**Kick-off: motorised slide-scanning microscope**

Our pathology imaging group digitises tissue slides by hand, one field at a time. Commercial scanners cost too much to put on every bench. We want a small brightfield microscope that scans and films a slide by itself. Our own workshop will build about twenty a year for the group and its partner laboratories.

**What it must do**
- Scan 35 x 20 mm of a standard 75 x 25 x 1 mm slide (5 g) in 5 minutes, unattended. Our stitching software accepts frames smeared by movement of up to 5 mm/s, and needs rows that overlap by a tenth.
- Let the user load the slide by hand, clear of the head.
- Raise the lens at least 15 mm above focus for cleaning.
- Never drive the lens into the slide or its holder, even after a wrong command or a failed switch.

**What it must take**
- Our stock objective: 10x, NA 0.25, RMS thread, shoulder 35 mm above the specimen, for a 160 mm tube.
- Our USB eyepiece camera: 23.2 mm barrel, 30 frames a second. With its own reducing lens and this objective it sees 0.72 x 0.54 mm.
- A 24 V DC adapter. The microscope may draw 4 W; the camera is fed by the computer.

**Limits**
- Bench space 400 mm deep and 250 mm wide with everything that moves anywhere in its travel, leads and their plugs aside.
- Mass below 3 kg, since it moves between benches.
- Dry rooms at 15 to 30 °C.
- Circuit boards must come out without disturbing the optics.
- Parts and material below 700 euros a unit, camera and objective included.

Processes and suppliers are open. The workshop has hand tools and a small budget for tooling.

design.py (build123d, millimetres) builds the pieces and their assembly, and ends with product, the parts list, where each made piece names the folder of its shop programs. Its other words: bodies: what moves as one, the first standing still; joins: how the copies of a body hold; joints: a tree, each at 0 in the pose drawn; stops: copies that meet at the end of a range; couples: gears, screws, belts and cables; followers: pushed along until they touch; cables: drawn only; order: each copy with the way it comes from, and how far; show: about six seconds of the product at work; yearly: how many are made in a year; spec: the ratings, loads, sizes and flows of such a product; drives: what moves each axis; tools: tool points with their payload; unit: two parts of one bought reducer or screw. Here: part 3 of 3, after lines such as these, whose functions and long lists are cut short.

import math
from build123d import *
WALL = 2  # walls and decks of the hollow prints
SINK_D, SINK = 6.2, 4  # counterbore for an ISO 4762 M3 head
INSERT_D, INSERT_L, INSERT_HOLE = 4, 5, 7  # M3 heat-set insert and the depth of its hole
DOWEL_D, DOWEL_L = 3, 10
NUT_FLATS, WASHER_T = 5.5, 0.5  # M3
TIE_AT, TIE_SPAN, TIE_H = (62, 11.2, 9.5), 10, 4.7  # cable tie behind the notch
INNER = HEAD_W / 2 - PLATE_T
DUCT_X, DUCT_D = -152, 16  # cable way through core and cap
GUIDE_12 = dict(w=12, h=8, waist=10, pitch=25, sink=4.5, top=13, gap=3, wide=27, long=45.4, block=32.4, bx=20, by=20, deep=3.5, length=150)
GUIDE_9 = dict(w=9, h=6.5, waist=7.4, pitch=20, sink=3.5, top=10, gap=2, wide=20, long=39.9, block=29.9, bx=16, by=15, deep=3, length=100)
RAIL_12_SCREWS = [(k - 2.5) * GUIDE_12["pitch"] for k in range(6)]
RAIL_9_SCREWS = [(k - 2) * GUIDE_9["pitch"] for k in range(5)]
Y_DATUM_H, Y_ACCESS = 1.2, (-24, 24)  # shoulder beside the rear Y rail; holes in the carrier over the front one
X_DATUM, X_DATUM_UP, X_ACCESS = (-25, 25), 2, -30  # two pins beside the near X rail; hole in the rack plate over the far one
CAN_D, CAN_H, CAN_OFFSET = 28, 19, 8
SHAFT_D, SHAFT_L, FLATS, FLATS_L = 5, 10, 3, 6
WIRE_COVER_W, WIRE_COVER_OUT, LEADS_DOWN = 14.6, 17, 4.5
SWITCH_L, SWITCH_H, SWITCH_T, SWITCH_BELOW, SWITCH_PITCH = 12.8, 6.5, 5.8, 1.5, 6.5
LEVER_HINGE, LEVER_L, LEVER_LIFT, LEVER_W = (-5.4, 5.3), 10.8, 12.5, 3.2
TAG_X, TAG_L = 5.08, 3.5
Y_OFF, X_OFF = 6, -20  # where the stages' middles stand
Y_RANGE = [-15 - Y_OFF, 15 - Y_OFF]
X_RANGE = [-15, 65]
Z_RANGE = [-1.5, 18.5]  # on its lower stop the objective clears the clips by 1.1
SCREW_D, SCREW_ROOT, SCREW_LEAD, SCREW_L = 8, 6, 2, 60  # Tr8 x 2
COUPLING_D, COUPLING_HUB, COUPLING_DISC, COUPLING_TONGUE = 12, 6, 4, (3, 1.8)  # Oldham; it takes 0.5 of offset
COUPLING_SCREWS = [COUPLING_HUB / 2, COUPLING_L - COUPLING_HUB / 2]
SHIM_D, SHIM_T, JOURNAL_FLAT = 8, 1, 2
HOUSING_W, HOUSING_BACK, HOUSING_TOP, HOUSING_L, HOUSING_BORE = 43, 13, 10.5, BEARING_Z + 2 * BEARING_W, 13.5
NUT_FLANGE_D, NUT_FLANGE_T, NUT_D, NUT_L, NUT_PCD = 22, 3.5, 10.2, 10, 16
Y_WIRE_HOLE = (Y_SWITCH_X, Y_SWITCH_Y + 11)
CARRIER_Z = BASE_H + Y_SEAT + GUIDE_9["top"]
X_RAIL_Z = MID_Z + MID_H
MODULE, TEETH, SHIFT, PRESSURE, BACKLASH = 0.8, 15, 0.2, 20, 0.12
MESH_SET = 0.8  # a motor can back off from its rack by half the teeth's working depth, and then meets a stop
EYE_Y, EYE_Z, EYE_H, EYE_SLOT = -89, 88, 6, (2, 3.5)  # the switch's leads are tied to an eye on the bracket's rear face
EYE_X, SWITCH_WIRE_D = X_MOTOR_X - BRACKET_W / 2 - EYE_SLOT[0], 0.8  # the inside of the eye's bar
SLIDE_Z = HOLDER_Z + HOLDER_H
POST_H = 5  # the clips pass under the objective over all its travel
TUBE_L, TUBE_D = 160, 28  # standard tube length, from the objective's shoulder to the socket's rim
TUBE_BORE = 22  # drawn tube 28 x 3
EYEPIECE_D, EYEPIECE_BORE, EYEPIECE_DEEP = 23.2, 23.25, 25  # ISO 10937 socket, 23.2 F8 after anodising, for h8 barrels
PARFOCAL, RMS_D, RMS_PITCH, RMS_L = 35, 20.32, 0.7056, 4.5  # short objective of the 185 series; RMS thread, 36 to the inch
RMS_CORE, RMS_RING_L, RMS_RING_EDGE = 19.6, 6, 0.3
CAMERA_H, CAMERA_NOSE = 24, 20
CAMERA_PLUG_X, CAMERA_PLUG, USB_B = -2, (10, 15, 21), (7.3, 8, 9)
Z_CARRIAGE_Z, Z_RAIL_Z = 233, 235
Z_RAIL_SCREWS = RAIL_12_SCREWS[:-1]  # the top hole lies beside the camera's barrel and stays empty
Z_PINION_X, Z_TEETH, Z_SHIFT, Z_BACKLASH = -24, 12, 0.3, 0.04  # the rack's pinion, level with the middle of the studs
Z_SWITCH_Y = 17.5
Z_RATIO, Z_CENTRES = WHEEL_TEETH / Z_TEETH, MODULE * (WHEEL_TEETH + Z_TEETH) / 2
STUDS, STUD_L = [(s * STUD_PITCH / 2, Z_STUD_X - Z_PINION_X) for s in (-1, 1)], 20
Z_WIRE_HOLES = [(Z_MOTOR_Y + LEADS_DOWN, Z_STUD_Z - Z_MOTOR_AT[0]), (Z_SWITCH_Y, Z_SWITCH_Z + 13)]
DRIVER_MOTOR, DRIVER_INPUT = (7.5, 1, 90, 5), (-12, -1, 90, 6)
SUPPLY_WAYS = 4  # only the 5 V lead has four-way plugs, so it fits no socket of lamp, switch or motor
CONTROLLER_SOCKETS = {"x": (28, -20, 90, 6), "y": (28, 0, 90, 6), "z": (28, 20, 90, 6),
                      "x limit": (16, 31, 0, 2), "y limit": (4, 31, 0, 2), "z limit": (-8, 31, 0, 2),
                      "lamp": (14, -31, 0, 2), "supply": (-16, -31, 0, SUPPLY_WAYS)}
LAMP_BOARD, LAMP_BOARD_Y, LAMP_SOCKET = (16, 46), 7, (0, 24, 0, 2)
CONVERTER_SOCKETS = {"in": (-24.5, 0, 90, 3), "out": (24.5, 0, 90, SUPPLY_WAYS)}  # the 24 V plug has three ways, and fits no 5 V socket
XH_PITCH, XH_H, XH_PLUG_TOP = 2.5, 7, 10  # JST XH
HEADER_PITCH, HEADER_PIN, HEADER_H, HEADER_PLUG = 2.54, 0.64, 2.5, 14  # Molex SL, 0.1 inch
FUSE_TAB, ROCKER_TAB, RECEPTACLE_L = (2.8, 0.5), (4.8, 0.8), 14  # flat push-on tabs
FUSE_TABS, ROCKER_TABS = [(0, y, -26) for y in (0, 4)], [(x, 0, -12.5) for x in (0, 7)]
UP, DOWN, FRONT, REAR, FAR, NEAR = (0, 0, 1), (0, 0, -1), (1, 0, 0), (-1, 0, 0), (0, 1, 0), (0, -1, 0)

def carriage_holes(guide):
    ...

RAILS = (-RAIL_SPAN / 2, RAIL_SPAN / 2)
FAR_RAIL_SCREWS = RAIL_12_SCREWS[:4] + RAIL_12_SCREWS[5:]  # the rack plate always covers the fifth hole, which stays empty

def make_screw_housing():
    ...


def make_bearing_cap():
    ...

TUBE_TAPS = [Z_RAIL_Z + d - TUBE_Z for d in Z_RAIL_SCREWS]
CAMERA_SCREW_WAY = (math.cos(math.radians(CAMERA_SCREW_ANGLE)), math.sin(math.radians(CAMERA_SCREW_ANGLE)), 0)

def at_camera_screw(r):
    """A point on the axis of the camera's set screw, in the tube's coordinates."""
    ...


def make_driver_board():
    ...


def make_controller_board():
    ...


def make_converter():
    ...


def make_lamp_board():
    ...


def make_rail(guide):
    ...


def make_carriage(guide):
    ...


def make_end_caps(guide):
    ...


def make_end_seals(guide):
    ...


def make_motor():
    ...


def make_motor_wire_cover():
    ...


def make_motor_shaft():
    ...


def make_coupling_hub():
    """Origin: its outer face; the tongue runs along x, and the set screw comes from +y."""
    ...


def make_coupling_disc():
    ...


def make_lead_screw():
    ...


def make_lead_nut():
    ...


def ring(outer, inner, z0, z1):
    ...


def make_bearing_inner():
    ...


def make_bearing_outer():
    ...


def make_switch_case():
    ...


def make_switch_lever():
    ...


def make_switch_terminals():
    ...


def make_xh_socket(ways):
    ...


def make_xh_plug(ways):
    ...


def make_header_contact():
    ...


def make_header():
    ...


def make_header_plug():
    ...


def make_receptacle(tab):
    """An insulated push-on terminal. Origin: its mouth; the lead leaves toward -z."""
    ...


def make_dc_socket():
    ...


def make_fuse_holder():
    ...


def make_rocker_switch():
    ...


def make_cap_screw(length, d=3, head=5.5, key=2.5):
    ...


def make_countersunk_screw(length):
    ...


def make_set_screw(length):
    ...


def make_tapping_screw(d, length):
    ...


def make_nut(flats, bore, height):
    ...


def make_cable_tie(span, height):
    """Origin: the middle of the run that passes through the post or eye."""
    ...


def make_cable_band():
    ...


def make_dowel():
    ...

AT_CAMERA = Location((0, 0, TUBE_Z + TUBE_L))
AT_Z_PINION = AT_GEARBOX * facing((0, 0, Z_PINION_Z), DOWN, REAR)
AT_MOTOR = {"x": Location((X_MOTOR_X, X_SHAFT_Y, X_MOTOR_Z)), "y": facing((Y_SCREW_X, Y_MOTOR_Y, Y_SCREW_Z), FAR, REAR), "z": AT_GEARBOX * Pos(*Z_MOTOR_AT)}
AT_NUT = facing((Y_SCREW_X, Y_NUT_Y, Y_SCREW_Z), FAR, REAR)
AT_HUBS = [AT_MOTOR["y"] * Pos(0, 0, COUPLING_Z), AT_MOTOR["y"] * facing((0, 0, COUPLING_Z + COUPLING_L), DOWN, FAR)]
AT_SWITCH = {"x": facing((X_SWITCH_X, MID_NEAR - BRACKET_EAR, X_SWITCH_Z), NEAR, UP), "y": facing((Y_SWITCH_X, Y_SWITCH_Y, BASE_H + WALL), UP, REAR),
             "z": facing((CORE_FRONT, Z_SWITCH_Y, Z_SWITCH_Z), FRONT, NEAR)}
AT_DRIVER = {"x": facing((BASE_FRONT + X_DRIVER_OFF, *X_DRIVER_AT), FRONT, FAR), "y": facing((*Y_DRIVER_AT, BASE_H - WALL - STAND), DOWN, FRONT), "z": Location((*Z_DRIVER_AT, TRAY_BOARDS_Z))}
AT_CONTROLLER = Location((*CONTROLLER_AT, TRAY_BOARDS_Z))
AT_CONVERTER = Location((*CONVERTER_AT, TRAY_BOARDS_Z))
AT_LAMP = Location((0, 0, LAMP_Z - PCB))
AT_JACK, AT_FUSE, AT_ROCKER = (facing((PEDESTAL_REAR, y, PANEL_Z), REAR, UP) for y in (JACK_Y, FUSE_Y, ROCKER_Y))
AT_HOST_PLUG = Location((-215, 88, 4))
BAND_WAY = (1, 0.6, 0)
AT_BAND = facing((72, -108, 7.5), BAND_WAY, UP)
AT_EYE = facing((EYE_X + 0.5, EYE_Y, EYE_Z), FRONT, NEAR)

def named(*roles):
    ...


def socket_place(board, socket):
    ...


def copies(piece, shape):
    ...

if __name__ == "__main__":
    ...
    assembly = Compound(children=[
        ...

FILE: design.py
        *copies("End caps 9", make_end_caps(GUIDE_9)),  # End caps 9
        *copies("End seals 9", make_end_seals(GUIDE_9)),  # End seals 9
        *copies("Rail 12", make_rail(GUIDE_12)),  # Rail 12
        *copies("Carriage 12", make_carriage(GUIDE_12)),  # Carriage 12
        *copies("End caps 12", make_end_caps(GUIDE_12)),  # End caps 12
        *copies("End seals 12", make_end_seals(GUIDE_12)),  # End seals 12
        *copies("Motor", make_motor()),  # Motor
        *copies("Motor wire cover", make_motor_wire_cover()),  # Motor wire cover
        *copies("Motor shaft", make_motor_shaft()),  # Motor shaft
        AT_MOTOR["y"] * make_screw_housing(),  # Screw housing-1
        *copies("Bearing outer ring", make_bearing_outer()),  # Bearing outer ring
        *copies("Bearing inner ring", make_bearing_inner()),  # Bearing inner ring
        AT_MOTOR["y"] * Location((0, 0, HOUSING_L)) * make_bearing_cap(),  # Bearing cap-1
        *copies("Shim", ring(SHIM_D, SHAFT_D + 0.1, 0, SHIM_T)),  # Shim
        *copies("Coupling hub", make_coupling_hub()),  # Coupling hub
        *copies("Coupling disc", make_coupling_disc()),  # Coupling disc
        AT_MOTOR["y"] * make_lead_screw(),  # Lead screw-1
        AT_NUT * make_lead_nut(),  # Lead nut-1
        *copies("Limit switch", make_switch_case()),  # Limit switch
        *copies("Limit switch terminals", make_switch_terminals()),  # Limit switch terminals
        *copies("Limit switch lever", make_switch_lever()),  # Limit switch lever
        *copies("Driver board", make_driver_board()),  # Driver board
        AT_CONTROLLER * make_controller_board(),  # Controller board-1
        AT_LAMP * make_lamp_board(),  # Lamp board-1
        AT_CONVERTER * make_converter(),  # Converter-1
        AT_JACK * make_dc_socket(),  # DC socket-1
        AT_JACK * Location((0, 0, -WALL - 4)) * make_nut(14, 12, 4),  # DC socket nut-1
        AT_FUSE * make_fuse_holder(),  # Fuse holder-1
        AT_FUSE * Location((0, 0, -WALL - 4)) * make_nut(14, 12, 4),  # Fuse holder nut-1
        AT_ROCKER * make_rocker_switch(),  # Power switch-1
        *copies("XH socket 2", make_xh_socket(2)),  # XH socket 2
        *copies("XH plug 2", make_xh_plug(2)),  # XH plug 2
        *copies("XH socket 3", make_xh_socket(3)),  # XH socket 3
        *copies("XH plug 3", make_xh_plug(3)),  # XH plug 3
        *copies("XH socket 4", make_xh_socket(4)),  # XH socket 4
        *copies("XH plug 4", make_xh_plug(4)),  # XH plug 4
        *copies("XH socket 5", make_xh_socket(5)),  # XH socket 5
        *copies("XH plug 5", make_xh_plug(5)),  # XH plug 5
        *copies("XH socket 6", make_xh_socket(6)),  # XH socket 6
        *copies("XH plug 6", make_xh_plug(6)),  # XH plug 6
        *copies("Pin header", make_header()),  # Pin header
        *copies("Header contact", make_header_contact()),  # Header contact
        *copies("Header plug", make_header_plug()),  # Header plug
        *copies("Receptacle 2.8", make_receptacle(FUSE_TAB)),  # Receptacle 2.8
        *copies("Receptacle 4.8", make_receptacle(ROCKER_TAB)),  # Receptacle 4.8
        AT_BAND * make_cable_band(),  # Cable band-1
        Location(TIE_AT) * make_cable_tie(TIE_SPAN, TIE_H),  # Cable tie-1
        AT_EYE * make_cable_tie(EYE_H, WALL + SWITCH_WIRE_D),  # Switch lead tie-1
        *copies("Insert", ring(INSERT_D, 3, -INSERT_L, 0)),  # Insert
        *copies("Screw M3x6", make_cap_screw(6)),  # Screw M3x6
        *copies("Screw M3x8", make_cap_screw(8)),  # Screw M3x8
        *copies("Screw M3x10", make_cap_screw(10)),  # Screw M3x10
        *copies("Screw M3x16", make_cap_screw(16)),  # Screw M3x16
        *copies("Screw M3x20", make_cap_screw(20)),  # Screw M3x20
        *copies("Screw M3x25", make_cap_screw(25)),  # Screw M3x25
        *copies("Black screw M3x4", make_cap_screw(4)),  # Black screw M3x4
        *copies("Black screw M3x10", make_cap_screw(10)),  # Black screw M3x10
        *copies("Countersunk screw M3x8", make_countersunk_screw(8)),  # Countersunk screw M3x8
        *copies("Set screw M3x20", make_set_screw(STUD_L)),  # Set screw M3x20
        *copies("Set screw M3x4", make_set_screw(4)),  # Set screw M3x4
        *copies("Set screw M3x3", make_set_screw(3)),  # Set screw M3x3
        *copies("Screw M1.6x10", make_cap_screw(10, 1.6, 3, 1.5)),  # Screw M1.6x10
        *copies("Washer M1.6", ring(4, 1.7, 0, 0.3)),  # Washer M1.6
        *copies("Nut M1.6", make_nut(3.2, 1.6, 1.3)),  # Nut M1.6
        *copies("Tapping screw 1.6x10", make_tapping_screw(1.6, 10)),  # Tapping screw 1.6x10
        *copies("Tapping screw 2.2x6.5", make_tapping_screw(2.2, 6.5)),  # Tapping screw 2.2x6.5
        *copies("Tapping screw 2.9x9.5", make_tapping_screw(2.9, 9.5)),  # Tapping screw 2.9x9.5
        *copies("Nut", make_nut(NUT_FLATS, 3, 2.4)),  # Nut
        *copies("Washer", ring(7, 3.2, 0, WASHER_T)),  # Washer
        *copies("Small washer", ring(6, 3.2, 0, WASHER_T)),  # Small washer
        *copies("Dowel", make_dowel()),  # Dowel
    ])


# ---- The product
GREY = "#77766c plastic"


def printed(name, finish=GREY, material="PLA"):
    return {name: {"folder": name.lower().replace(" ", "_"), "material": material, "finish": finish}}


def thread(male, d, pitch, start, end):
    return {"male": male, "d": d, "pitch": pitch, "from": list(start), "to": list(end)}


def unit(bought, **parts):
    """The pieces of one bought unit: (material, finish, grams, threads) by name."""
    return {name.replace("_", " "): {"bought": bought, "material": p[0], "finish": p[1], "grams": p[2], **({"threads": p[3]} if len(p) > 3 else {})} for name, p in parts.items()}


def guide_pieces(size, guide, rail_grams, carriage_grams):
    taps = [thread(False, 3, 0.5, (x, y, guide["top"]), (x, y, guide["top"] - guide["deep"])) for x, y in carriage_holes(guide)]
    return unit(f"profile rail and carriage miniature {size}, long, {guide['length']} long", **{
        f"Rail {size}": ("bearing steel", "ground steel", rail_grams), f"Carriage {size}": ("bearing steel", "ground steel", carriage_grams - 3, taps),
        f"End caps {size}": ("acetal", "#1f7a62 plastic", 2), f"End seals {size}": ("acetal", "#c8322a plastic", 1)})


def spot(frame, point):
    return [round(v, 2) for v in (frame * Pos(*point)).position]


def way(frame, direction):
    return [round(b - a, 3) for a, b in zip(spot(frame, (0, 0, 0)), spot(frame, direction))]


PIECES = {
    **{k: v for name in ("Pedestal", "Pedestal cap", "Board tray", "Base", "Bottom cover", "Head core", "Near side plate", "Far side plate", "Head top", "Fixed plate", "Condenser ring",
                         "Y carrier", "Y nut block", "Intermediate plate", "Rack plate", "Slide holder", "Bearing cap")
       for k, v in printed(name).items()},
    **printed("Tube saddle", "black plastic"),
    # These touch the warm motors.
    **printed("Pinion", "#d9d6c4 plastic", "PETG"), **printed("Z pinion", "#d9d6c4 plastic", "PETG"),
    **printed("X motor bracket", GREY, "PETG"), **printed("Screw housing", GREY, "PETG"), **printed("Z motor mount", "black plastic", "PETG"),
    **printed("Gearbox foot", "black plastic", "PETG"), **printed("Focus wheel", "black plastic", "PETG"),
    "Focus shaft": {"folder": "focus_shaft", "material": "stainless steel 303", "finish": "stainless steel"},
    "Optical tube": {"folder": "optical_tube", "material": "aluminium 6061-T6", "finish": "black anodised", "threads": [
        thread(False, 3, 0.5, at_camera_screw(TUBE_D / 2), at_camera_screw(EYEPIECE_BORE / 2)),
        *[thread(False, 3, 0.5, (0, TUBE_D / 2, z), (0, TUBE_BORE / 2, z)) for z in TUBE_TAPS]]},
    "Objective ring": {"folder": "objective_ring", "material": "aluminium 6061-T6", "finish": "aluminium", "threads": [thread(False, RMS_D, RMS_PITCH, (0, 0, 0), (0, 0, RMS_RING_L))]},
    "Nut bar": {"folder": "nut_bar", "material": "stainless steel 304", "finish": "stainless steel"},
    "Slide clip": {"folder": "slide_clip", "material": "stainless spring steel 301", "finish": "stainless steel", "flexible": True},
    "Driver board": {"folder": "driver_board", "material": "FR4", "finish": "black plastic"},
    "Controller board": {"folder": "controller_board", "material": "FR4", "finish": "green plastic"},
    "Converter": {"folder": "converter", "material": "FR4", "finish": "green plastic"},
    "Lamp board": {"folder": "lamp_board", "material": "FR4", "finish": "white plastic"},
    **guide_pieces(9, GUIDE_9, 38, 26), **guide_pieces(12, GUIDE_12, 97, 54),
    **unit("small geared stepper 5 V, 1:64, can 28 mm, shaft 5 mm", Motor=("zinc steel", "zinc steel", 38), Motor_wire_cover=("abs", "#2d5f9a plastic", 1), Motor_shaft=("steel", "brass", 2)),
    **unit("lead screw Tr8 x 2, 60 long, journal 5 mm, with flanged brass nut", Lead_screw=("stainless steel 304", "blackened steel", 21), Lead_nut=(
        "brass", "brass", 12, [thread(False, 3, 0.5, (x * NUT_PCD / 2, y * NUT_PCD / 2, 0), (x * NUT_PCD / 2, y * NUT_PCD / 2, -NUT_FLANGE_T)) for x, y in ((1, 0), (0, 1), (-1, 0), (0, -1))])),
    **unit("Oldham coupling 12 x 16, bores 5 and 5, 0.5 N m", Coupling_disc=("acetal", "black plastic", 0.5), Coupling_hub=(
        "aluminium", "aluminium", 1.6, [thread(False, 3, 0.5, (0, COUPLING_D / 2, COUPLING_SCREWS[0]), (0, SHAFT_D / 2, COUPLING_SCREWS[0]))])),
    **unit("precision shim washer 5 x 8 x 1", Shim=("stainless steel 304", "stainless steel", 0.24)),
    "Bearing outer ring": {"bought": "BEARING 625"}, "Bearing inner ring": {"bought": "BEARING 625"},
    **unit("flanged ball bearing F685ZZ, 5 x 11 x 5", Flanged_bearing_outer_ring=("bearing steel", "ground steel", 1.6), Flanged_bearing_inner_ring=("bearing steel", "ground steel", 0.7)),
    **unit("hinge-lever limit switch 13 x 6, 3 A 125 V", Limit_switch=("pbt", "#d9d6c4 plastic", 0.45), Limit_switch_terminals=("brass", "silver-plated", 0.07),
           Limit_switch_lever=("stainless steel 301", "stainless steel", 0.1)),
    **unit("microscope objective 10x, NA 0.25, RMS thread, parfocal 35, for a 160 tube", Objective=("brass", "chrome", 41, [thread(True, RMS_D, RMS_PITCH, (0, 0, 0), (0, 0, RMS_L))]),
           Objective_glass=("glass", "clear glass", 1)),
    **unit("USB eyepiece camera 5 V, 640 x 480, 30 frames/s, 23.2 mm, with 0.5x reducing lens", Camera=("aluminium", "black anodised", 35), Camera_lens=("glass", "clear glass", 2.2)),
    **unit("USB-B plug, moulded on the camera's cable", Camera_plug=("pvc", "black plastic", 6)),
    **unit("USB-A plug, moulded on the camera's cable", Host_plug=("pvc", "black plastic", 7)),
    **unit("singlet lens 20 mm, plano-convex, f 25 mm, glass", Condenser_lens=("glass", "clear glass", 3.3)),
    **unit("opal glass diffuser 15 x 2", Diffuser=("glass", "white glass", 0.9)),
    "Slide": {"bought": "microscope slide 75 x 25 x 1", "material": "glass", "finish": "#c9d6f5 glass", "grams": 4.7, "prop": True},
    **unit("two-tag panel DC jack 5.5 x 2.5, M12, 24 V 5 A", DC_socket=("pa6, glass-filled", "black plastic", 2.6, [thread(True, 12, 1, (0, 0, -14), (0, 0, 0))])),
    **unit("panel fuse holder M12 with 5 x 20 fuse, 1 A", Fuse_holder=("pa66", "black plastic", 5, [thread(True, 12, 1, (0, 0, -11), (0, 0, 0))])),
    **unit("panel nut M12 x 1", **{name: ("brass", "nickel", 2, [thread(False, 12, 1, (0, 0, 0), (0, 0, 4))]) for name in ("DC socket nut", "Fuse holder nut")}),
    **unit("rectangular rocker switch 21 x 15, cut-out 19.2 x 13, 1-pole, 6 A", Power_switch=("pa66", "black plastic", 3.7)),
    **{f"XH {kind} {n}": {"bought": f"JST XH {kind}, {n} ways, 3 A", "material": "pa66", "finish": "white plastic", "grams": 0.12 * n} for kind in ("socket", "plug") for n in (2, 3, 4, 5, 6)},
    **unit("Molex SL shrouded, polarised board header, 6 ways, 3 A", Pin_header=("pbt", "black plastic", 0.9), Header_contact=("brass", "tin-plated", 0.03)),
    **unit("Molex SL crimp plug with latch, 6 ways, 3 A", Header_plug=("pbt", "black plastic", 0.9)),
    **{f"Receptacle {w}": {"bought": f"insulated crimp push-on terminal {w} x {t}", "material": "brass", "finish": "red plastic", "grams": 0.6} for w, t in (FUSE_TAB, ROCKER_TAB)},
    "Cable band": {"bought": "insulating tape 8 wide, three turns", "material": "pvc", "finish": "black plastic", "grams": 0.1, "flexible": True},  # stuck round the X motor's leads
    **{name: {"bought": "cable tie 2.5 x 100, nylon, 80 N", "material": "pa66", "finish": "black plastic", "grams": 0.3, "flexible": True} for name in ("Cable tie", "Switch lead tie")},
    **unit(f"nickel-plated hexagon pillar M3 x {POST_H} with a 6 mm stud", Clip_post=(
        "brass", "nickel", 1.3, [thread(True, 3, 0.5, (0, 0, 0), (0, 0, -6)), thread(False, 3, 0.5, (0, 0, POST_H), (0, 0, 0.7))])),
    **unit("thread-forming pan head screw 1.6 x 10", **{"Tapping screw 1.6x10": ("steel", "blackened steel", 0.2, [thread(True, 1.6, -0.7, (0, 0, 0), (0, 0, -10))])}),
    **unit("small-series washer ISO 7092, 3.2 x 6 x 0.5", Small_washer=("stainless steel 304", "stainless steel", 0.08)),
    "Screw M1.6x10": {"bought": "ISO4762 M1.6x10"}, "Washer M1.6": {"bought": "ISO7089 M1.6"}, "Nut M1.6": {"bought": "ISO4032 M1.6"},
    **{f"Screw M3x{n}": {"bought": f"ISO4762 M3x{n}", "finish": "stainless steel"} for n in (6, 8, 10, 16, 20, 25)},
    **{f"Black screw M3x{n}": {"bought": f"ISO4762 M3x{n}", "finish": "blackened steel"} for n in (4, 10)},
    "Countersunk screw M3x8": {"bought": "ISO10642 M3x8"}, **{f"Set screw M3x{n}": {"bought": f"ISO4026 M3x{n}", "finish": "stainless steel"} for n in (3, 4, STUD_L)},
    "Tapping screw 2.2x6.5": {"bought": "TAPPING 2.2x6.5"}, "Tapping screw 2.9x9.5": {"bought": "TAPPING 2.9x9.5"},
    "Insert": {"bought": f"INSERT M3x{INSERT_L}"}, "Nut": {"bought": "ISO4032 M3"}, "Washer": {"bought": "ISO7089 M3"}, "Dowel": {"bought": f"ISO2338 {DOWEL_D}x{DOWEL_L}"},
}

INSERTS = {  # the print that each group of inserts is set in, and the way they come from
    "Pedestal-1": {"foot": UP, "cap": UP, "tray": DOWN}, "Base-1": {"cover": DOWN, "fixed": UP}, "Fixed plate-1": {"y rails": UP}, "Y carrier-1": {"mid": UP}, "Y nut block-1": {"nut block": UP},
    "Intermediate plate-1": {"x rails": UP, "bracket": NEAR}, "Rack plate-1": {"holder": UP}, "Slide holder-1": {"posts": UP},
    "Head core-1": {"core": DOWN, "near core": NEAR, "far core": FAR}, "Head top-1": {"near top": NEAR, "far top": FAR},
    "Screw housing-1": {"y motor screws": NEAR, "housing screws": DOWN}, "Z motor mount-1": {"z motor screws": FAR}, "Gearbox foot-1": {"studs": NEAR, "pillar screws": FAR}}
SOCKETS = {"Controller board-1": ["controller " + role for role in CONTROLLER_SOCKETS], "Converter-1": ["converter " + role for role in CONVERTER_SOCKETS], "Lamp board-1": ["lamp"],
           **{named(axis + " driver")[0]: [axis + " motor", axis + " input"] for axis in "xyz"}}


def contacts(role):
    """What is soldered in and takes the plug: a header's pins, or a socket as a whole."""
    body, *pins = named(role + " socket")
    return pins or [body]


def put(names, source=None, travel=30):
    return {"put": [names] if isinstance(names, str) else names, **({"from": list(source), "travel": travel} if source else {})}


def with_inserts(host):
    return [put(host), *[put(named(role + " inserts"), source, 12) for role, source in INSERTS[host].items()]]


def group(name, steps, source, travel):
    return [{"group": name, "steps": steps}, put("@" + name, source, travel)]


def plugs(board, source):
    return put(named(*[role + " plug" for role in SOCKETS[board]]), source, 15)


def board_group(board, source, travel):
    return group(board, [put(board), put(named(*[role + " socket" for role in SOCKETS[board]]), source, 10)], source, travel)


def switch_steps(axis, source):
    steps = [put(named(axis + " switch", axis + " lever"), REAR if axis == "x" else source, 40), put(named(axis + " switch screws"), source, 15)]
    behind = [-v for v in source]
    return steps if axis == "x" else [*steps, put(named(axis + " switch washers"), behind, 5), put(named(axis + " switch nuts"), behind, 5)]


def rail_steps(screws, offsets, guide, at, carriages, source, aside):
    """The rail screws that lie open, then those under the carriages, which are run aside for them."""
    covered = [name for name, d in zip(screws, offsets) if abs(d - at) < guide["long"] / 2 + SINK_D / 2]
    return [put([name for name in screws if name not in covered], source, 20), {**put(covered, source, 20), "aside": {name: aside for name in named(*carriages)}}]


def aligning_steps(screws, offsets, holes, stage, along):
    """The stage is run along the loose second rail until one of its holes stands over the next screw."""
    runs = [min((d - hole for hole in holes), key=abs) for d in offsets]
    return [{**put(screw, UP, 30), "aside": {name: [run * v for v in along] for name in stage}} for screw, run in zip(screws, runs)]


def geared_motor(axis, pinion, source):
    return {"group": axis + " motor", "steps": [put(named(axis + " motor", axis + " shaft")), put(pinion, source, 15)]}


Y_FIRST_RAIL, Y_SECOND_RAIL = named("y rails")[:len(RAIL_9_SCREWS)], named("y rails")[len(RAIL_9_SCREWS):]
X_FIRST_RAIL, X_SECOND_RAIL = named("x rails")[:len(RAIL_12_SCREWS)], named("x rails")[len(RAIL_12_SCREWS):]
Y_DRIVE = [
    *with_inserts("Screw housing-1"),
    *group("spindle", [put(["Lead screw-1", "Lead nut-1"]), put("Bearing cap-1", NEAR, 25), put(named("front bearing"), NEAR, 20), put(named("rear bearing"), NEAR, 20), put(named("screw shim"), NEAR, 15),
                       put(named("coupling"), NEAR, 15), put(named("set screws")[1], way(AT_HUBS[1], FAR), 15)], FAR, 35),
    put(named("bearing cap screws"), FAR, 15), put(named("y motor", "y shaft"), NEAR, 20), put(named("y motor washers"), NEAR, 25), put(named("y motor screws"), NEAR, 25),
    put(named("set screws")[0], UP, 15),
    # The nut's screws stay slack until the carrier is on; then the stage is run to the bearings, and they are tightened through the far wall.
    *group("nut block", with_inserts("Y nut block-1"), FAR, 35), put(named("nut washers"), FAR, 35), put(named("nut screws"), FAR, 35)]
Z_DRIVE = [
    *with_inserts("Gearbox foot-1"), put(named("studs"), NEAR, 10),
    *group("z gears", [
        *with_inserts("Z motor mount-1"), put(named("pinion bearing"), FAR, 10), put(named("wheel bearing"), NEAR, 10),
        *group("focus shaft", [put("Focus shaft-1"), put(named("rack pinion"), FAR, 15), put(named("pinion shim"), NEAR, 30)], FAR, 30), put(named("wheel shim"), NEAR, 15),
        put(named("z motor", "z shaft"), FAR, 25), put(named("z motor washers"), FAR, 25), put(named("z motor screws"), FAR, 25),
        put(named("motor pinion"), NEAR, 15), put("Focus wheel-1", NEAR, 15)], FAR, 20),
    put(named("pillar screws"), FAR, 25)]

ORDER = [
    *with_inserts("Pedestal-1"),
    # The 24 V harness is made on the bench: the jack, four push-on terminals and the converter's plug.
    put(["DC socket-1", "Fuse holder-1", "Power switch-1"], REAR, 40), put(["DC socket nut-1", "Fuse holder nut-1"], FRONT, 35), put(named("fuse leads", "rocker leads"), FRONT, 15),
    *group("base", [*with_inserts("Base-1"), put("Diffuser-1", DOWN, 30),
                    *group("lamp", [put("Lamp board-1"), put(named("lamp socket"), UP, 10), plugs("Lamp board-1", UP)], DOWN, 40), put(named("lamp screws"), DOWN),
                    *board_group("Driver board-2", DOWN, 45), put(named("y driver screws"), DOWN, 45), *board_group("Driver board-1", FRONT, 20), put(named("x driver screws"), FRONT),
                    put(named("base dowels"), UP, 10)], UP, 150),
    put(named("foot"), UP),
    *group("fixed plate", [
        *with_inserts("Fixed plate-1"), put("Condenser lens-1", UP, 15), put("Condenser ring-1", UP, 15), put(named("ring screws"), UP, 15), *switch_steps("y", UP),
        *group("y drive", Y_DRIVE, UP, 60), put(named("housing screws"), DOWN, 15), put(named("y0 rail", "y0 carriage"), UP, 20),
        *rail_steps(Y_FIRST_RAIL, RAIL_9_SCREWS, GUIDE_9, Y_OFF, ["y0 carriage"], UP, [0, -32, 0])], UP, 40),
    put(named("fixed"), UP, 35), put(named("y1 rail", "y1 carriage"), UP, 20),
    *group("carrier", with_inserts("Y carrier-1"), UP, 35), put(named("carrier screws"), UP, 15),
    *aligning_steps(Y_SECOND_RAIL, RAIL_9_SCREWS, [Y_OFF + y for y in Y_ACCESS], ["Y carrier-1", *named("mid inserts", "carrier screws", "y0 carriage", "y1 carriage")], FAR),
    put(named("nut block"), UP, 15),
    *group("intermediate plate", [*with_inserts("Intermediate plate-1"), put(named("datum pins"), UP, 12)], UP, 30), put(named("mid"), UP, 25),
    put(named("x0 rail", "x0 carriage"), UP, 20), *rail_steps(X_FIRST_RAIL, RAIL_12_SCREWS, GUIDE_12, X_OFF, ["x0 carriage"], UP, [45, 0, 0]),
    *group("bracket", [put("X motor bracket-1"), *switch_steps("x", NEAR)], NEAR, 30), put(named("bracket"), NEAR, 35),
    put(named("x1 rail", "x1 carriage"), UP, 20), *group("rack plate", with_inserts("Rack plate-1"), UP, 35), put(named("rack screws"), UP, 15), put(X_SECOND_RAIL[-1], UP, 20),
    *aligning_steps(X_SECOND_RAIL[:-1], FAR_RAIL_SCREWS, [X_OFF + X_ACCESS], ["Rack plate-1", *named("holder inserts", "rack screws", "x0 carriage", "x1 carriage")], FRONT),
    {"put": ["Nut bar-1"], "path": [[0, 0, -4], [0, -30, 0]]}, geared_motor("x", "Pinion-1", UP), {"put": ["@x motor"], "path": [[0, -MESH_SET, 0], [0, 0, 45]]},
    put(named("x motor washers"), UP, 20), put(named("x motor screws"), UP, 30),
    *group("holder", with_inserts("Slide holder-1"), UP, 15), put(named("holder"), UP, 20), put(named("posts"), UP, 12), put("Slide-1", UP, 12),
    put(named("clips"), UP, 12), put(named("clip screws"), UP, 12),
    *group("head", [
        put("Pedestal cap-1"), put(named("core dowels"), UP, 10), *group("core", [*with_inserts("Head core-1"), *switch_steps("z", FRONT)], UP, 20), put(named("core"), DOWN),
        *group("near plate", [put("Near side plate-1"), *group("z drive", Z_DRIVE, FAR, 20), put(named("mount washers"), NEAR, 10), put(named("mount nuts"), NEAR, 10)], NEAR, 70),
        put(named("near core"), NEAR, 15), put("Far side plate-1", FAR, 15), put(named("far core"), FAR, 15),
        *group("optics", [put("Optical tube-1"), put("Objective ring-1", DOWN, 10), put("Tube saddle-1", FAR, 25), put(named("z rail", "z carriage"), FAR, 15),
                          *rail_steps(named("z rail screws"), Z_RAIL_SCREWS, GUIDE_12, Z_CARRIAGE_Z - Z_RAIL_Z, ["z carriage"], FAR, [0, 0, 45]),
                          put(["Objective-1", "Objective glass-1"], DOWN, 25), put(["Camera-1", "Camera lens-1"], UP, 25), put(named("camera screw"), CAMERA_SCREW_WAY, 10)], FRONT, 90),
        put(named("z carriage screws"), FAR, 15),
        *group("top", with_inserts("Head top-1"), UP, 70), put(named("near top"), NEAR, 15), put(named("far top"), FAR, 15)], UP, 40),
    put(named("cap"), UP),
    # The leads are drawn through and plugged in last; then the two floor covers close over them.
    plugs("Driver board-1", FRONT), plugs("Driver board-2", DOWN), {"put": ["Cable band-1"], "in_place": "wound"}, {"put": ["Cable tie-1", "Switch lead tie-1"], "in_place": "tied"},
    put("Bottom cover-1", DOWN, 10), put(named("cover"), DOWN, 15),
    *group("tray", [put("Board tray-1"), *board_group("Controller board-1", UP, 20), *board_group("Driver board-3", UP, 20), *board_group("Converter-1", UP, 20),
                    put(named("pedestal board screws", "z driver screws"), UP, 20), *[plugs(board, UP) for board in ("Controller board-1", "Driver board-3", "Converter-1")]], DOWN, 35),
    put(named("tray"), DOWN, 15), put("Camera plug-1", UP, 15), put("Host plug-1", UP, 15),
]


def wires(d, colours, *stations):
    """Wires side by side. A station: body, point, step from wire to wire, and their direction if it is set."""
    laid = []
    for k, colour in enumerate(colours):
        points = [Vector(s[1]) + Vector(s[2]) * (k - (len(colours) - 1) / 2) for s in stations]
        legs = [(b - a).normalized() for a, b in zip(points, points[1:])]
        ways = [Vector(s[3]) if len(s) > 3 else legs[i - 1] + legs[i] for i, s in enumerate(stations)]
        laid.append({"d": d, "finish": colour + " plastic", "through": [[s[0], [round(v, 2) for v in p], [round(v, 3) for v in w.normalized()]] for s, p, w in zip(stations, points, ways)]})
    return laid


def at_plug(board, socket, sense, top=XH_PLUG_TOP, pitch=XH_PITCH):
    """The station at a plug's back; sense is 1 where the wires leave it and -1 where they enter."""
    place = socket_place(board, socket)
    return "frame", spot(place, (0, 0, top)), way(place, (pitch, 0, 0)), way(place, (0, 0, sense))


def at_input(axis):
    return at_plug(AT_DRIVER[axis], DRIVER_INPUT, 1, HEADER_H + HEADER_PLUG, HEADER_PITCH)


def at_controller(role):
    return at_plug(AT_CONTROLLER, CONTROLLER_SOCKETS[role], -1)


def at_motor(axis, body="frame"):
    return body, spot(AT_MOTOR[axis], (0, -CAN_OFFSET - WIRE_COVER_OUT, -LEADS_DOWN)), way(AT_MOTOR[axis], (1.2, 0, 0)), way(AT_MOTOR[axis], NEAR)


def at_switch(axis, heading, body="frame", sense=1):
    return body, spot(AT_SWITCH[axis], (0, 0.3 - SWITCH_BELOW - TAG_L, SWITCH_T / 2)), way(AT_SWITCH[axis], (2 * sense * TAG_X, 0, 0)), heading


def run(step, *points):
    return [("frame", p, step) for p in points]


def at_inlet(pin):
    """The wire that enters the converter's 24 V plug, pin pitches from its middle."""
    body, point, step, heading = at_plug(AT_CONVERTER, CONVERTER_SOCKETS["in"], -1)
    return body, [p + pin * d for p, d in zip(point, step)], STILL, heading


def at_supply(board, socket, sense):
    """The 5 V lead's two wires lie in the outer ways of its plugs."""
    return at_plug(board, socket, sense, pitch=(SUPPLY_WAYS - 1) * XH_PITCH)


def tag(place, point, sense):
    return "frame", spot(place, point), STILL, way(place, (0, 0, -sense))


def terminal(place, tab, sense):
    return tag(place, (*tab[:2], tab[2] - RECEPTACLE_L), sense)


STILL, BY_X, BY_Y, BY_Z = (0, 0, 0), (1.2, 0, 0), (0, 1.2, 0), (0, 0, 1.2)
MOTOR_WIRES = ["#2d4f9a", "#d9848c", "#d8b030", "#d9651e", "#b8281c"]
INPUT_WIRES = ["#b8281c", "#d9651e", "#d8b030", "#2f7a55", "#77777a", "#202020"]
SWITCH_WIRES, PAIR = ["#6b4a36", "#6b4a36"], ["#b8281c", "#202020"]

# 24 V, 0.16 A, from an outside adapter: DC socket, 1 A fuse, power switch (it cuts all drives), the converter's three-way plug.
# 5 V, fixed and clamped, up to 2 A, from the converter to the controller's "supply" socket, on pins 1 and 4 of two four-way plugs; the load is 0.6 A. Each 5 V lead that leaves the controller has a resettable fuse of 0.5 A.
# X, Y and Z motors, 0.16 A each: five leads to a ULN2003 driver (0.5 A a channel), which takes 5 V and four step lines from the controller's socket of that axis.
# The first wire of each lead is on pin 1 at both ends. The Z motor's leads are lengthened; the splice is left out
# X, Y and Z limit switches, normally closed: two leads each to the controller's "limit" sockets. No axis has a brake or an encoder.
# The X switch's leads are tied to the bracket and again inside the base, so their loop flexes between two ties and never at the solder joints.
# Z homes first, upward and away from the slide; then X and Y.
# Lamp, 45 mA: two leads to the controller's current sink. The leads in the pedestal hang in loops, so that the tray can be lowered and unplugged.
# Camera, 5 V, 0.15 A, and controller each take a USB lead from the computer, which is left out with the controller's lead
CABLES = [
    *wires(1.1, MOTOR_WIRES, at_motor("x", "y stage"), ("y stage", (13, -115, 88), BY_X), *run(BY_X, (13.5, -118, 74), (14.5, -118, 57), (20, -118, 34)),
           *run((0.6, 0, 0.9), (32, -118, 16), (50, -115.5, 8.5)), *[("frame", spot(AT_BAND, (0, 0, d)), (0, 0, 1.1), BAND_WAY) for d in (-4, 0, 4)],
           *run(BY_Z, (88, -95, 9), (103, -78, 13), (111, -60, 20), (106, -44, 24)),
           at_plug(AT_DRIVER["x"], DRIVER_MOTOR, -1)),
    *wires(1.1, MOTOR_WIRES, at_motor("y"), *run((0, -1.2, 0), (20, -43, 16), (4, -41, 10), (-9, -39, 13)), at_plug(AT_DRIVER["y"], DRIVER_MOTOR, -1)),
    *wires(1.1, MOTOR_WIRES, at_motor("z"), ("frame", (-62, *Z_WIRE_HOLES[0]), (0, 0, -1.2), REAR), ("frame", (-85, -6, 204), (0, -0.85, -0.85)), *run((0, -1.2, 0), (-115, -4, 198), (-146, -2, 180)), ("frame", (DUCT_X, 0, 155), (0, -1.2, 0), DOWN),
           *run(BY_X, (-150, 3, 120), (-146, 10, 78), (-146, 21, 64), (-147, 32, 78), (-150, 39, 98), (-154, 50, 106), (-159, 59, 92), (-165, 57, 55)), at_plug(AT_DRIVER["z"], DRIVER_MOTOR, -1)),
    *wires(1.2, INPUT_WIRES, at_input("x"), ("frame", (104, -50, 19), (0, 0, 1.8)), ("frame", (103, -28, 12), (-0.6, 0, 1.2)), ("frame", (97, -4, 6), (-1.1, -0.5, 0.5)),
           ("frame", (82, 10, 5), (0, -1.2, 0)), ("frame", (70, 10, 5), (0, -1.2, 0), REAR), ("frame", (58, 10, 5), (0, -1.2, 0), REAR),
           ("frame", (30, 7, 7), BY_Z), *run(BY_Y, (0, 4, 5), (-60, -6, 5.5), (-118, -9, 6), (-134, -13, 12), (-143, -22, 30), (-152, -26, 32)), at_controller("x")),
    *wires(1.2, INPUT_WIRES, at_input("y"), ("frame", (-35, -33, 7.5), (-0.8, -1.5, 0.4)), ("frame", (-46, -23, 9), (0, 0, 1.3)), ("frame", (-64, -13, 10.5), (0.4, 1, 0.7)),
           *run(BY_Y, (-84, -6, 9.5), (-120, -3, 10), (-134, -4, 16), (-143, -6, 31), (-152, -7, 32)), at_controller("y")),
    *wires(1.2, INPUT_WIRES, at_input("z"), *run(BY_Y, (-182, 46, 42), (-170, 30, 48), (-160, 16, 38)), at_controller("z")),
    *wires(SWITCH_WIRE_D, SWITCH_WIRES, at_switch("x", NEAR, "y stage"),
           *[("y stage", (EYE_X - WALL - SWITCH_WIRE_D / 2, EYE_Y + d, EYE_Z), (0, 0, SWITCH_WIRE_D), NEAR) for d in (2, -2)], ("y stage", (-14, -99, 83), (0, -0.6, 0.6)),
           *run((0, -0.8, 0), (-11, -102, 60), (-4.5, -102, 34), (6, -102, 12), (22, -102, 3.5), (44, -101, 2)),
           *run((0, 0, 0.8), (74, -90.5, 2), (95, -70, 2), (106.5, -43, 2), (107.5, -23, 3), (102, -5, 3.5), (88, 13, 4.5)), ("frame", (70, 15, 5), (0, 0.8, 0), REAR), ("frame", (58, 15, 5), (0, 0.8, 0), REAR),
           *run((0, 0, 0.8), (0, 12, 5), (-60, 6, 5), (-120, 5, 5)), *run((0.7, 0.7, 0), (-136, 10, 12), (-148, 26, 32), (-163, 26, 34)), at_controller("x limit")),
    *wires(SWITCH_WIRE_D, SWITCH_WIRES, at_switch("y", FAR, sense=-1), ("frame", (*Y_WIRE_HOLE, 39.5), (4, 0, 0), DOWN), *run(BY_X, (18, 58, 24), (0, 50, 11)),
           *run(BY_Z, (-40, 24, 8), (-70, 13, 7), (-120, 9, 8)), *run((0.7, 0.7, 0), (-135, 13, 15), (-148, 29, 37), (-173, 28, 38)), at_controller("y limit")),
    *wires(SWITCH_WIRE_D, SWITCH_WIRES, at_switch("z", UP, sense=-1), ("frame", (-58, Z_SWITCH_Y, Z_WIRE_HOLES[1][1] - 1), (0, 3, 0), REAR), *run(BY_Y, (-105, 10, 236), (-149, 2, 190)), ("frame", (DUCT_X - 4, 0, 155), BY_Y, DOWN),
           *run(BY_X, (-159, -2, 120), (-164, -9, 96), (-169, -21, 90), (-176, -28, 106), (-184, -17, 120), (-191, 4, 110), (-195, 30, 84), (-195, 33, 52)), at_controller("z limit")),
    *wires(1.2, PAIR, at_plug(AT_LAMP, LAMP_SOCKET, 1), *run(BY_Y, (-7, 26, 32), (-18, 25, 27), (-40, 12, 14), (-80, 4, 13), (-120, 3, 13.5), (-133, -2, 20)),
           *run(BY_X, (-146, -24, 39), (-165, -37, 36)), at_controller("lamp")),
    *wires(1.4, PAIR[:1], tag(AT_JACK, (0, 0, -18.5), 1), *run(STILL, (-185, -41, 60), (-169, -29, 60), (-173, -17, 60)), terminal(AT_FUSE, FUSE_TABS[0], -1)),
    *wires(1.4, PAIR[:1], terminal(AT_FUSE, FUSE_TABS[1], 1), *run(STILL, (-172, -3, 60), (-178, 15, 60)), terminal(AT_ROCKER, ROCKER_TABS[0], -1)),
    *wires(1.4, PAIR[:1], terminal(AT_ROCKER, ROCKER_TABS[1], 1), *run(STILL, (-178, 14, 68), (-163, -14, 76), (-156, -44, 92), (-170, -64, 88), (-194, -65, 48)), at_inlet(-1)),

    *wires(1.4, PAIR[1:], tag(AT_JACK, (0, 4, -18.5), 1), *run(STILL, (-197, -50, 67), (-194, -53, 92), (-183, -54, 102), (-176, -54, 86), (-193, -56, 50)), at_inlet(1)),
    *wires(1.4, PAIR, at_supply(AT_CONVERTER, CONVERTER_SOCKETS["out"], 1), *run((0, 2.5, 0), (-157, -58, 36), (-178, -50, 44)), ("frame", (-198, -40, 34), (2, 1, 0)),
           at_supply(AT_CONTROLLER, CONTROLLER_SOCKETS["supply"], -1)),
    *wires(4, ["#181818"], ("optics", spot(AT_CAMERA, (CAMERA_PLUG_X, 0, CAMERA_H + CAMERA_PLUG[2] + 7)), STILL, UP), *run(STILL, (-22, 21, 392), (-50, 50, 368), (-60, 59, 295), (-90, 68, 210), (-135, 82, 150), (-160, 84, 70), (-180, 88, 17)),
           ("frame", spot(AT_HOST_PLUG, (0, 0, 0)), STILL, REAR)),
]

product = {
    "name": "Continuous-scan slide microscope",
    "yearly": 20,
    "pieces": PIECES,
    "bodies": {
        "frame": ["Pedestal-1"],
        "y stage": ["Y carrier-1", "Y nut block-1", "Lead nut-1", "Intermediate plate-1", "X motor bracket-1", "Switch lead tie-1", "Nut bar-1", *named(
            "y0 carriage", "y1 carriage", "nut washers", "nut screws", "carrier screws", "nut block", "nut block inserts", "mid", "mid inserts", "x0 rail", "x1 rail", "x rails",
            "x rails inserts", "datum pins", "bracket", "bracket inserts", "x motor", "x motor washers", "x motor screws", "x switch", "x switch screws")],
        "x stage": ["Rack plate-1", "Slide holder-1", "Slide-1", *named("x0 carriage", "x1 carriage", "rack screws", "holder", "holder inserts", "posts", "posts inserts", "clips", "clip screws")],
        "optics": ["Optical tube-1", "Objective ring-1", "Tube saddle-1", "Objective-1", "Objective glass-1", "Camera-1", "Camera lens-1", "Camera plug-1", *named("z rail", "z rail screws", "camera screw")],
        "x pinion": ["Pinion-1", *named("x shaft")],
        "y screw": ["Lead screw-1", "Bearing inner ring-1", "Bearing inner ring-2", *named("y shaft", "screw shim", "coupling", "set screws")],
        "z pinion": ["Focus shaft-1", "Focus wheel-1", "Flanged bearing inner ring-1", "Flanged bearing inner ring-2", *named("rack pinion", "pinion shim", "wheel shim")],
        "z motor": named("motor pinion", "z shaft"),
        **{axis + " lever": named(axis + " lever") for axis in "xyz"},
    },
    "joins": [
        *[[insert, host, "press"] for host, roles in INSERTS.items() for role in roles for insert in named(role + " inserts")],  # knurled and melted in
        *[[contact, board, "solder"] for board, roles in SOCKETS.items() for role in roles for contact in contacts(role)],
        # Plugs are held by their contact springs and come off by hand
        *[[*named(role + " plug"), contact, "press"] for roles in SOCKETS.values() for role in roles for contact in contacts(role)],
        ["Camera plug-1", "Camera-1", "press"],
        *[[lead, "Fuse holder-1", "press"] for lead in named("fuse leads")], *[[lead, "Power switch-1", "press"] for lead in named("rocker leads")],
        ["Pinion-1", "Motor shaft-1", "glue"], ["Z pinion-2", "Motor shaft-3", "glue"], ["Z pinion-1", "Focus shaft-1", "glue"], ["Focus wheel-1", "Focus shaft-1", "glue"],
        *[[f"Flanged bearing outer ring-{k}", "Z motor mount-1", "press"] for k in (1, 2)],
        ["Objective ring-1", "Optical tube-1", "glue"], ["Diffuser-1", "Base-1", "glue"],
        *[[pin, "Intermediate plate-1", "glue"] for pin in named("datum pins")],
        ["Power switch-1", "Pedestal-1", "snap"], ["Cable tie-1", "Base-1", "tie"], ["Switch lead tie-1", "X motor bracket-1", "tie"],
        ["Slide-1", "Slide holder-1", "rests"],  # the two clips press it down with 0.8 N each
    ],
    "joints": [
        {"name": "y", "type": "slide", "on": "frame", "moves": "y stage", "at": [RAILS[1], Y_OFF, CARRIER_Z], "axis": list(FAR), "range": Y_RANGE},
        {"name": "x", "type": "slide", "on": "y stage", "moves": "x stage", "at": [X_OFF, Y_OFF + RAILS[0], X_RAIL_Z + GUIDE_12["top"]], "axis": list(FRONT), "range": X_RANGE},
        {"name": "z", "type": "slide", "on": "frame", "moves": "optics", "at": [0, INNER, Z_CARRIAGE_Z], "axis": list(UP), "range": Z_RANGE},
        *[{"name": moves, "type": "hinge", "on": base, "moves": moves, "at": spot(place, (0, 0, 0)), "axis": way(place, UP)} for moves, base, place in (
            ("x pinion", "y stage", AT_MOTOR["x"]), ("y screw", "frame", AT_MOTOR["y"]), ("z pinion", "frame", AT_Z_PINION), ("z motor", "frame", AT_MOTOR["z"]))],
        *[{"name": axis + " lever", "type": "hinge", "on": base, "moves": axis + " lever", "at": spot(AT_SWITCH[axis], (*LEVER_HINGE, SWITCH_T / 2)),
           "axis": way(AT_SWITCH[axis], DOWN), "range": [0, 10.5]} for axis, base in zip("xyz", ("y stage", "frame", "frame"))],
    ],
    "stops": [
        *[{"joint": "x", "at": end, "between": ["Rack plate-1", "Intermediate plate-1"]} for end in X_RANGE],
        *[{"joint": "y", "at": end, "between": ["Y nut block-1", "Fixed plate-1"]} for end in Y_RANGE],
        *[{"joint": "z", "at": end, "between": ["Tube saddle-1", "Head core-1"]} for end in Z_RANGE],
    ],
    "couples": [
        {"follows": "x pinion", "drive": "x", "ratio": -360 / (math.pi * MODULE * TEETH), "between": ["Pinion-1", "Rack plate-1"]},
        {"follows": "y screw", "drive": "y", "ratio": -360 / SCREW_LEAD, "between": ["Lead screw-1", "Lead nut-1"], "unit": True},
        {"follows": "z pinion", "drive": "z", "ratio": -360 / (math.pi * MODULE * Z_TEETH), "between": ["Z pinion-1", "Tube saddle-1"]},
        {"follows": "z motor", "drive": "z pinion", "ratio": Z_RATIO, "between": ["Z pinion-2", "Focus wheel-1"]},  # their axes point opposite ways
    ],
    "followers": [{"joint": axis + " lever", "between": [*named(axis + " lever"), cam], "toward": -1} for axis, cam in zip("xyz", ("Rack plate-1", "Y nut block-1", "Tube saddle-1"))],
    # Behind the driver's 0.9 V drop a motor gives 0.028 of its 0.034 N m, and 15 rpm at most: 4.2 N and 9 mm/s through the X pinion (6 mm radius, 90%),
    # 31 N and 0.5 mm/s through Y's 2 mm lead (35%), 23 N through Z's 5:1 gears and pinion (4.8 mm radius, 90% a mesh). A guide drags about 0.7 N.
    # Z runs at 1 mm/s (10 rpm), where warm coils leave 13 N. Homing asks 5.5: 3 of weight, 0.7 of drag, 0.8 for the switch and 1 for the camera's lead.
    # A half step moves the focus 1.5 microns and a full step 2.9, in a depth of field of 8.8; it is always approached upward, which takes up the motor's play.
    # The optics' weight keeps both meshes on one flank; switched off, the motor's detent holds 35 N.
    "drives": [
        {"joint": "x", "by": ["Motor-1", "Motor shaft-1"], "rated": 3.5, "peak": 4.2, "speed": 9},
        {"joint": "y", "by": ["Motor-2", "Motor shaft-2"], "rated": 25, "peak": 31, "speed": 0.5},
        {"joint": "z", "by": ["Motor-3", "Motor shaft-3"], "rated": 13, "peak": 23, "speed": 1},
    ],
    "tools": [{"on": "Slide holder-1", "at": [X_OFF, Y_OFF, SLIDE_Z], "payload_kg": 0.005}],
    "cables": CABLES,
    "order": ORDER,
    "show": [
        {"move": {"z": 12}, "seconds": 0.7}, {"move": {"x": 55, "y": -14}, "seconds": 1}, {"move": {"z": 0}, "seconds": 0.7}, {"light": True, "seconds": 0.2},
        {"move": {"x": -10}, "seconds": 1, "steady": True}, {"move": {"y": -6}, "seconds": 0.3}, {"move": {"x": 35}, "seconds": 0.9, "steady": True},
        {"move": {"y": 2}, "seconds": 0.3}, {"move": {"x": 0}, "seconds": 0.8, "steady": True}, {"move": {"y": 0}, "seconds": 0.2},
    ],
    "spec": {"grams": 2260, "volts": 24, "watts": 4},
}
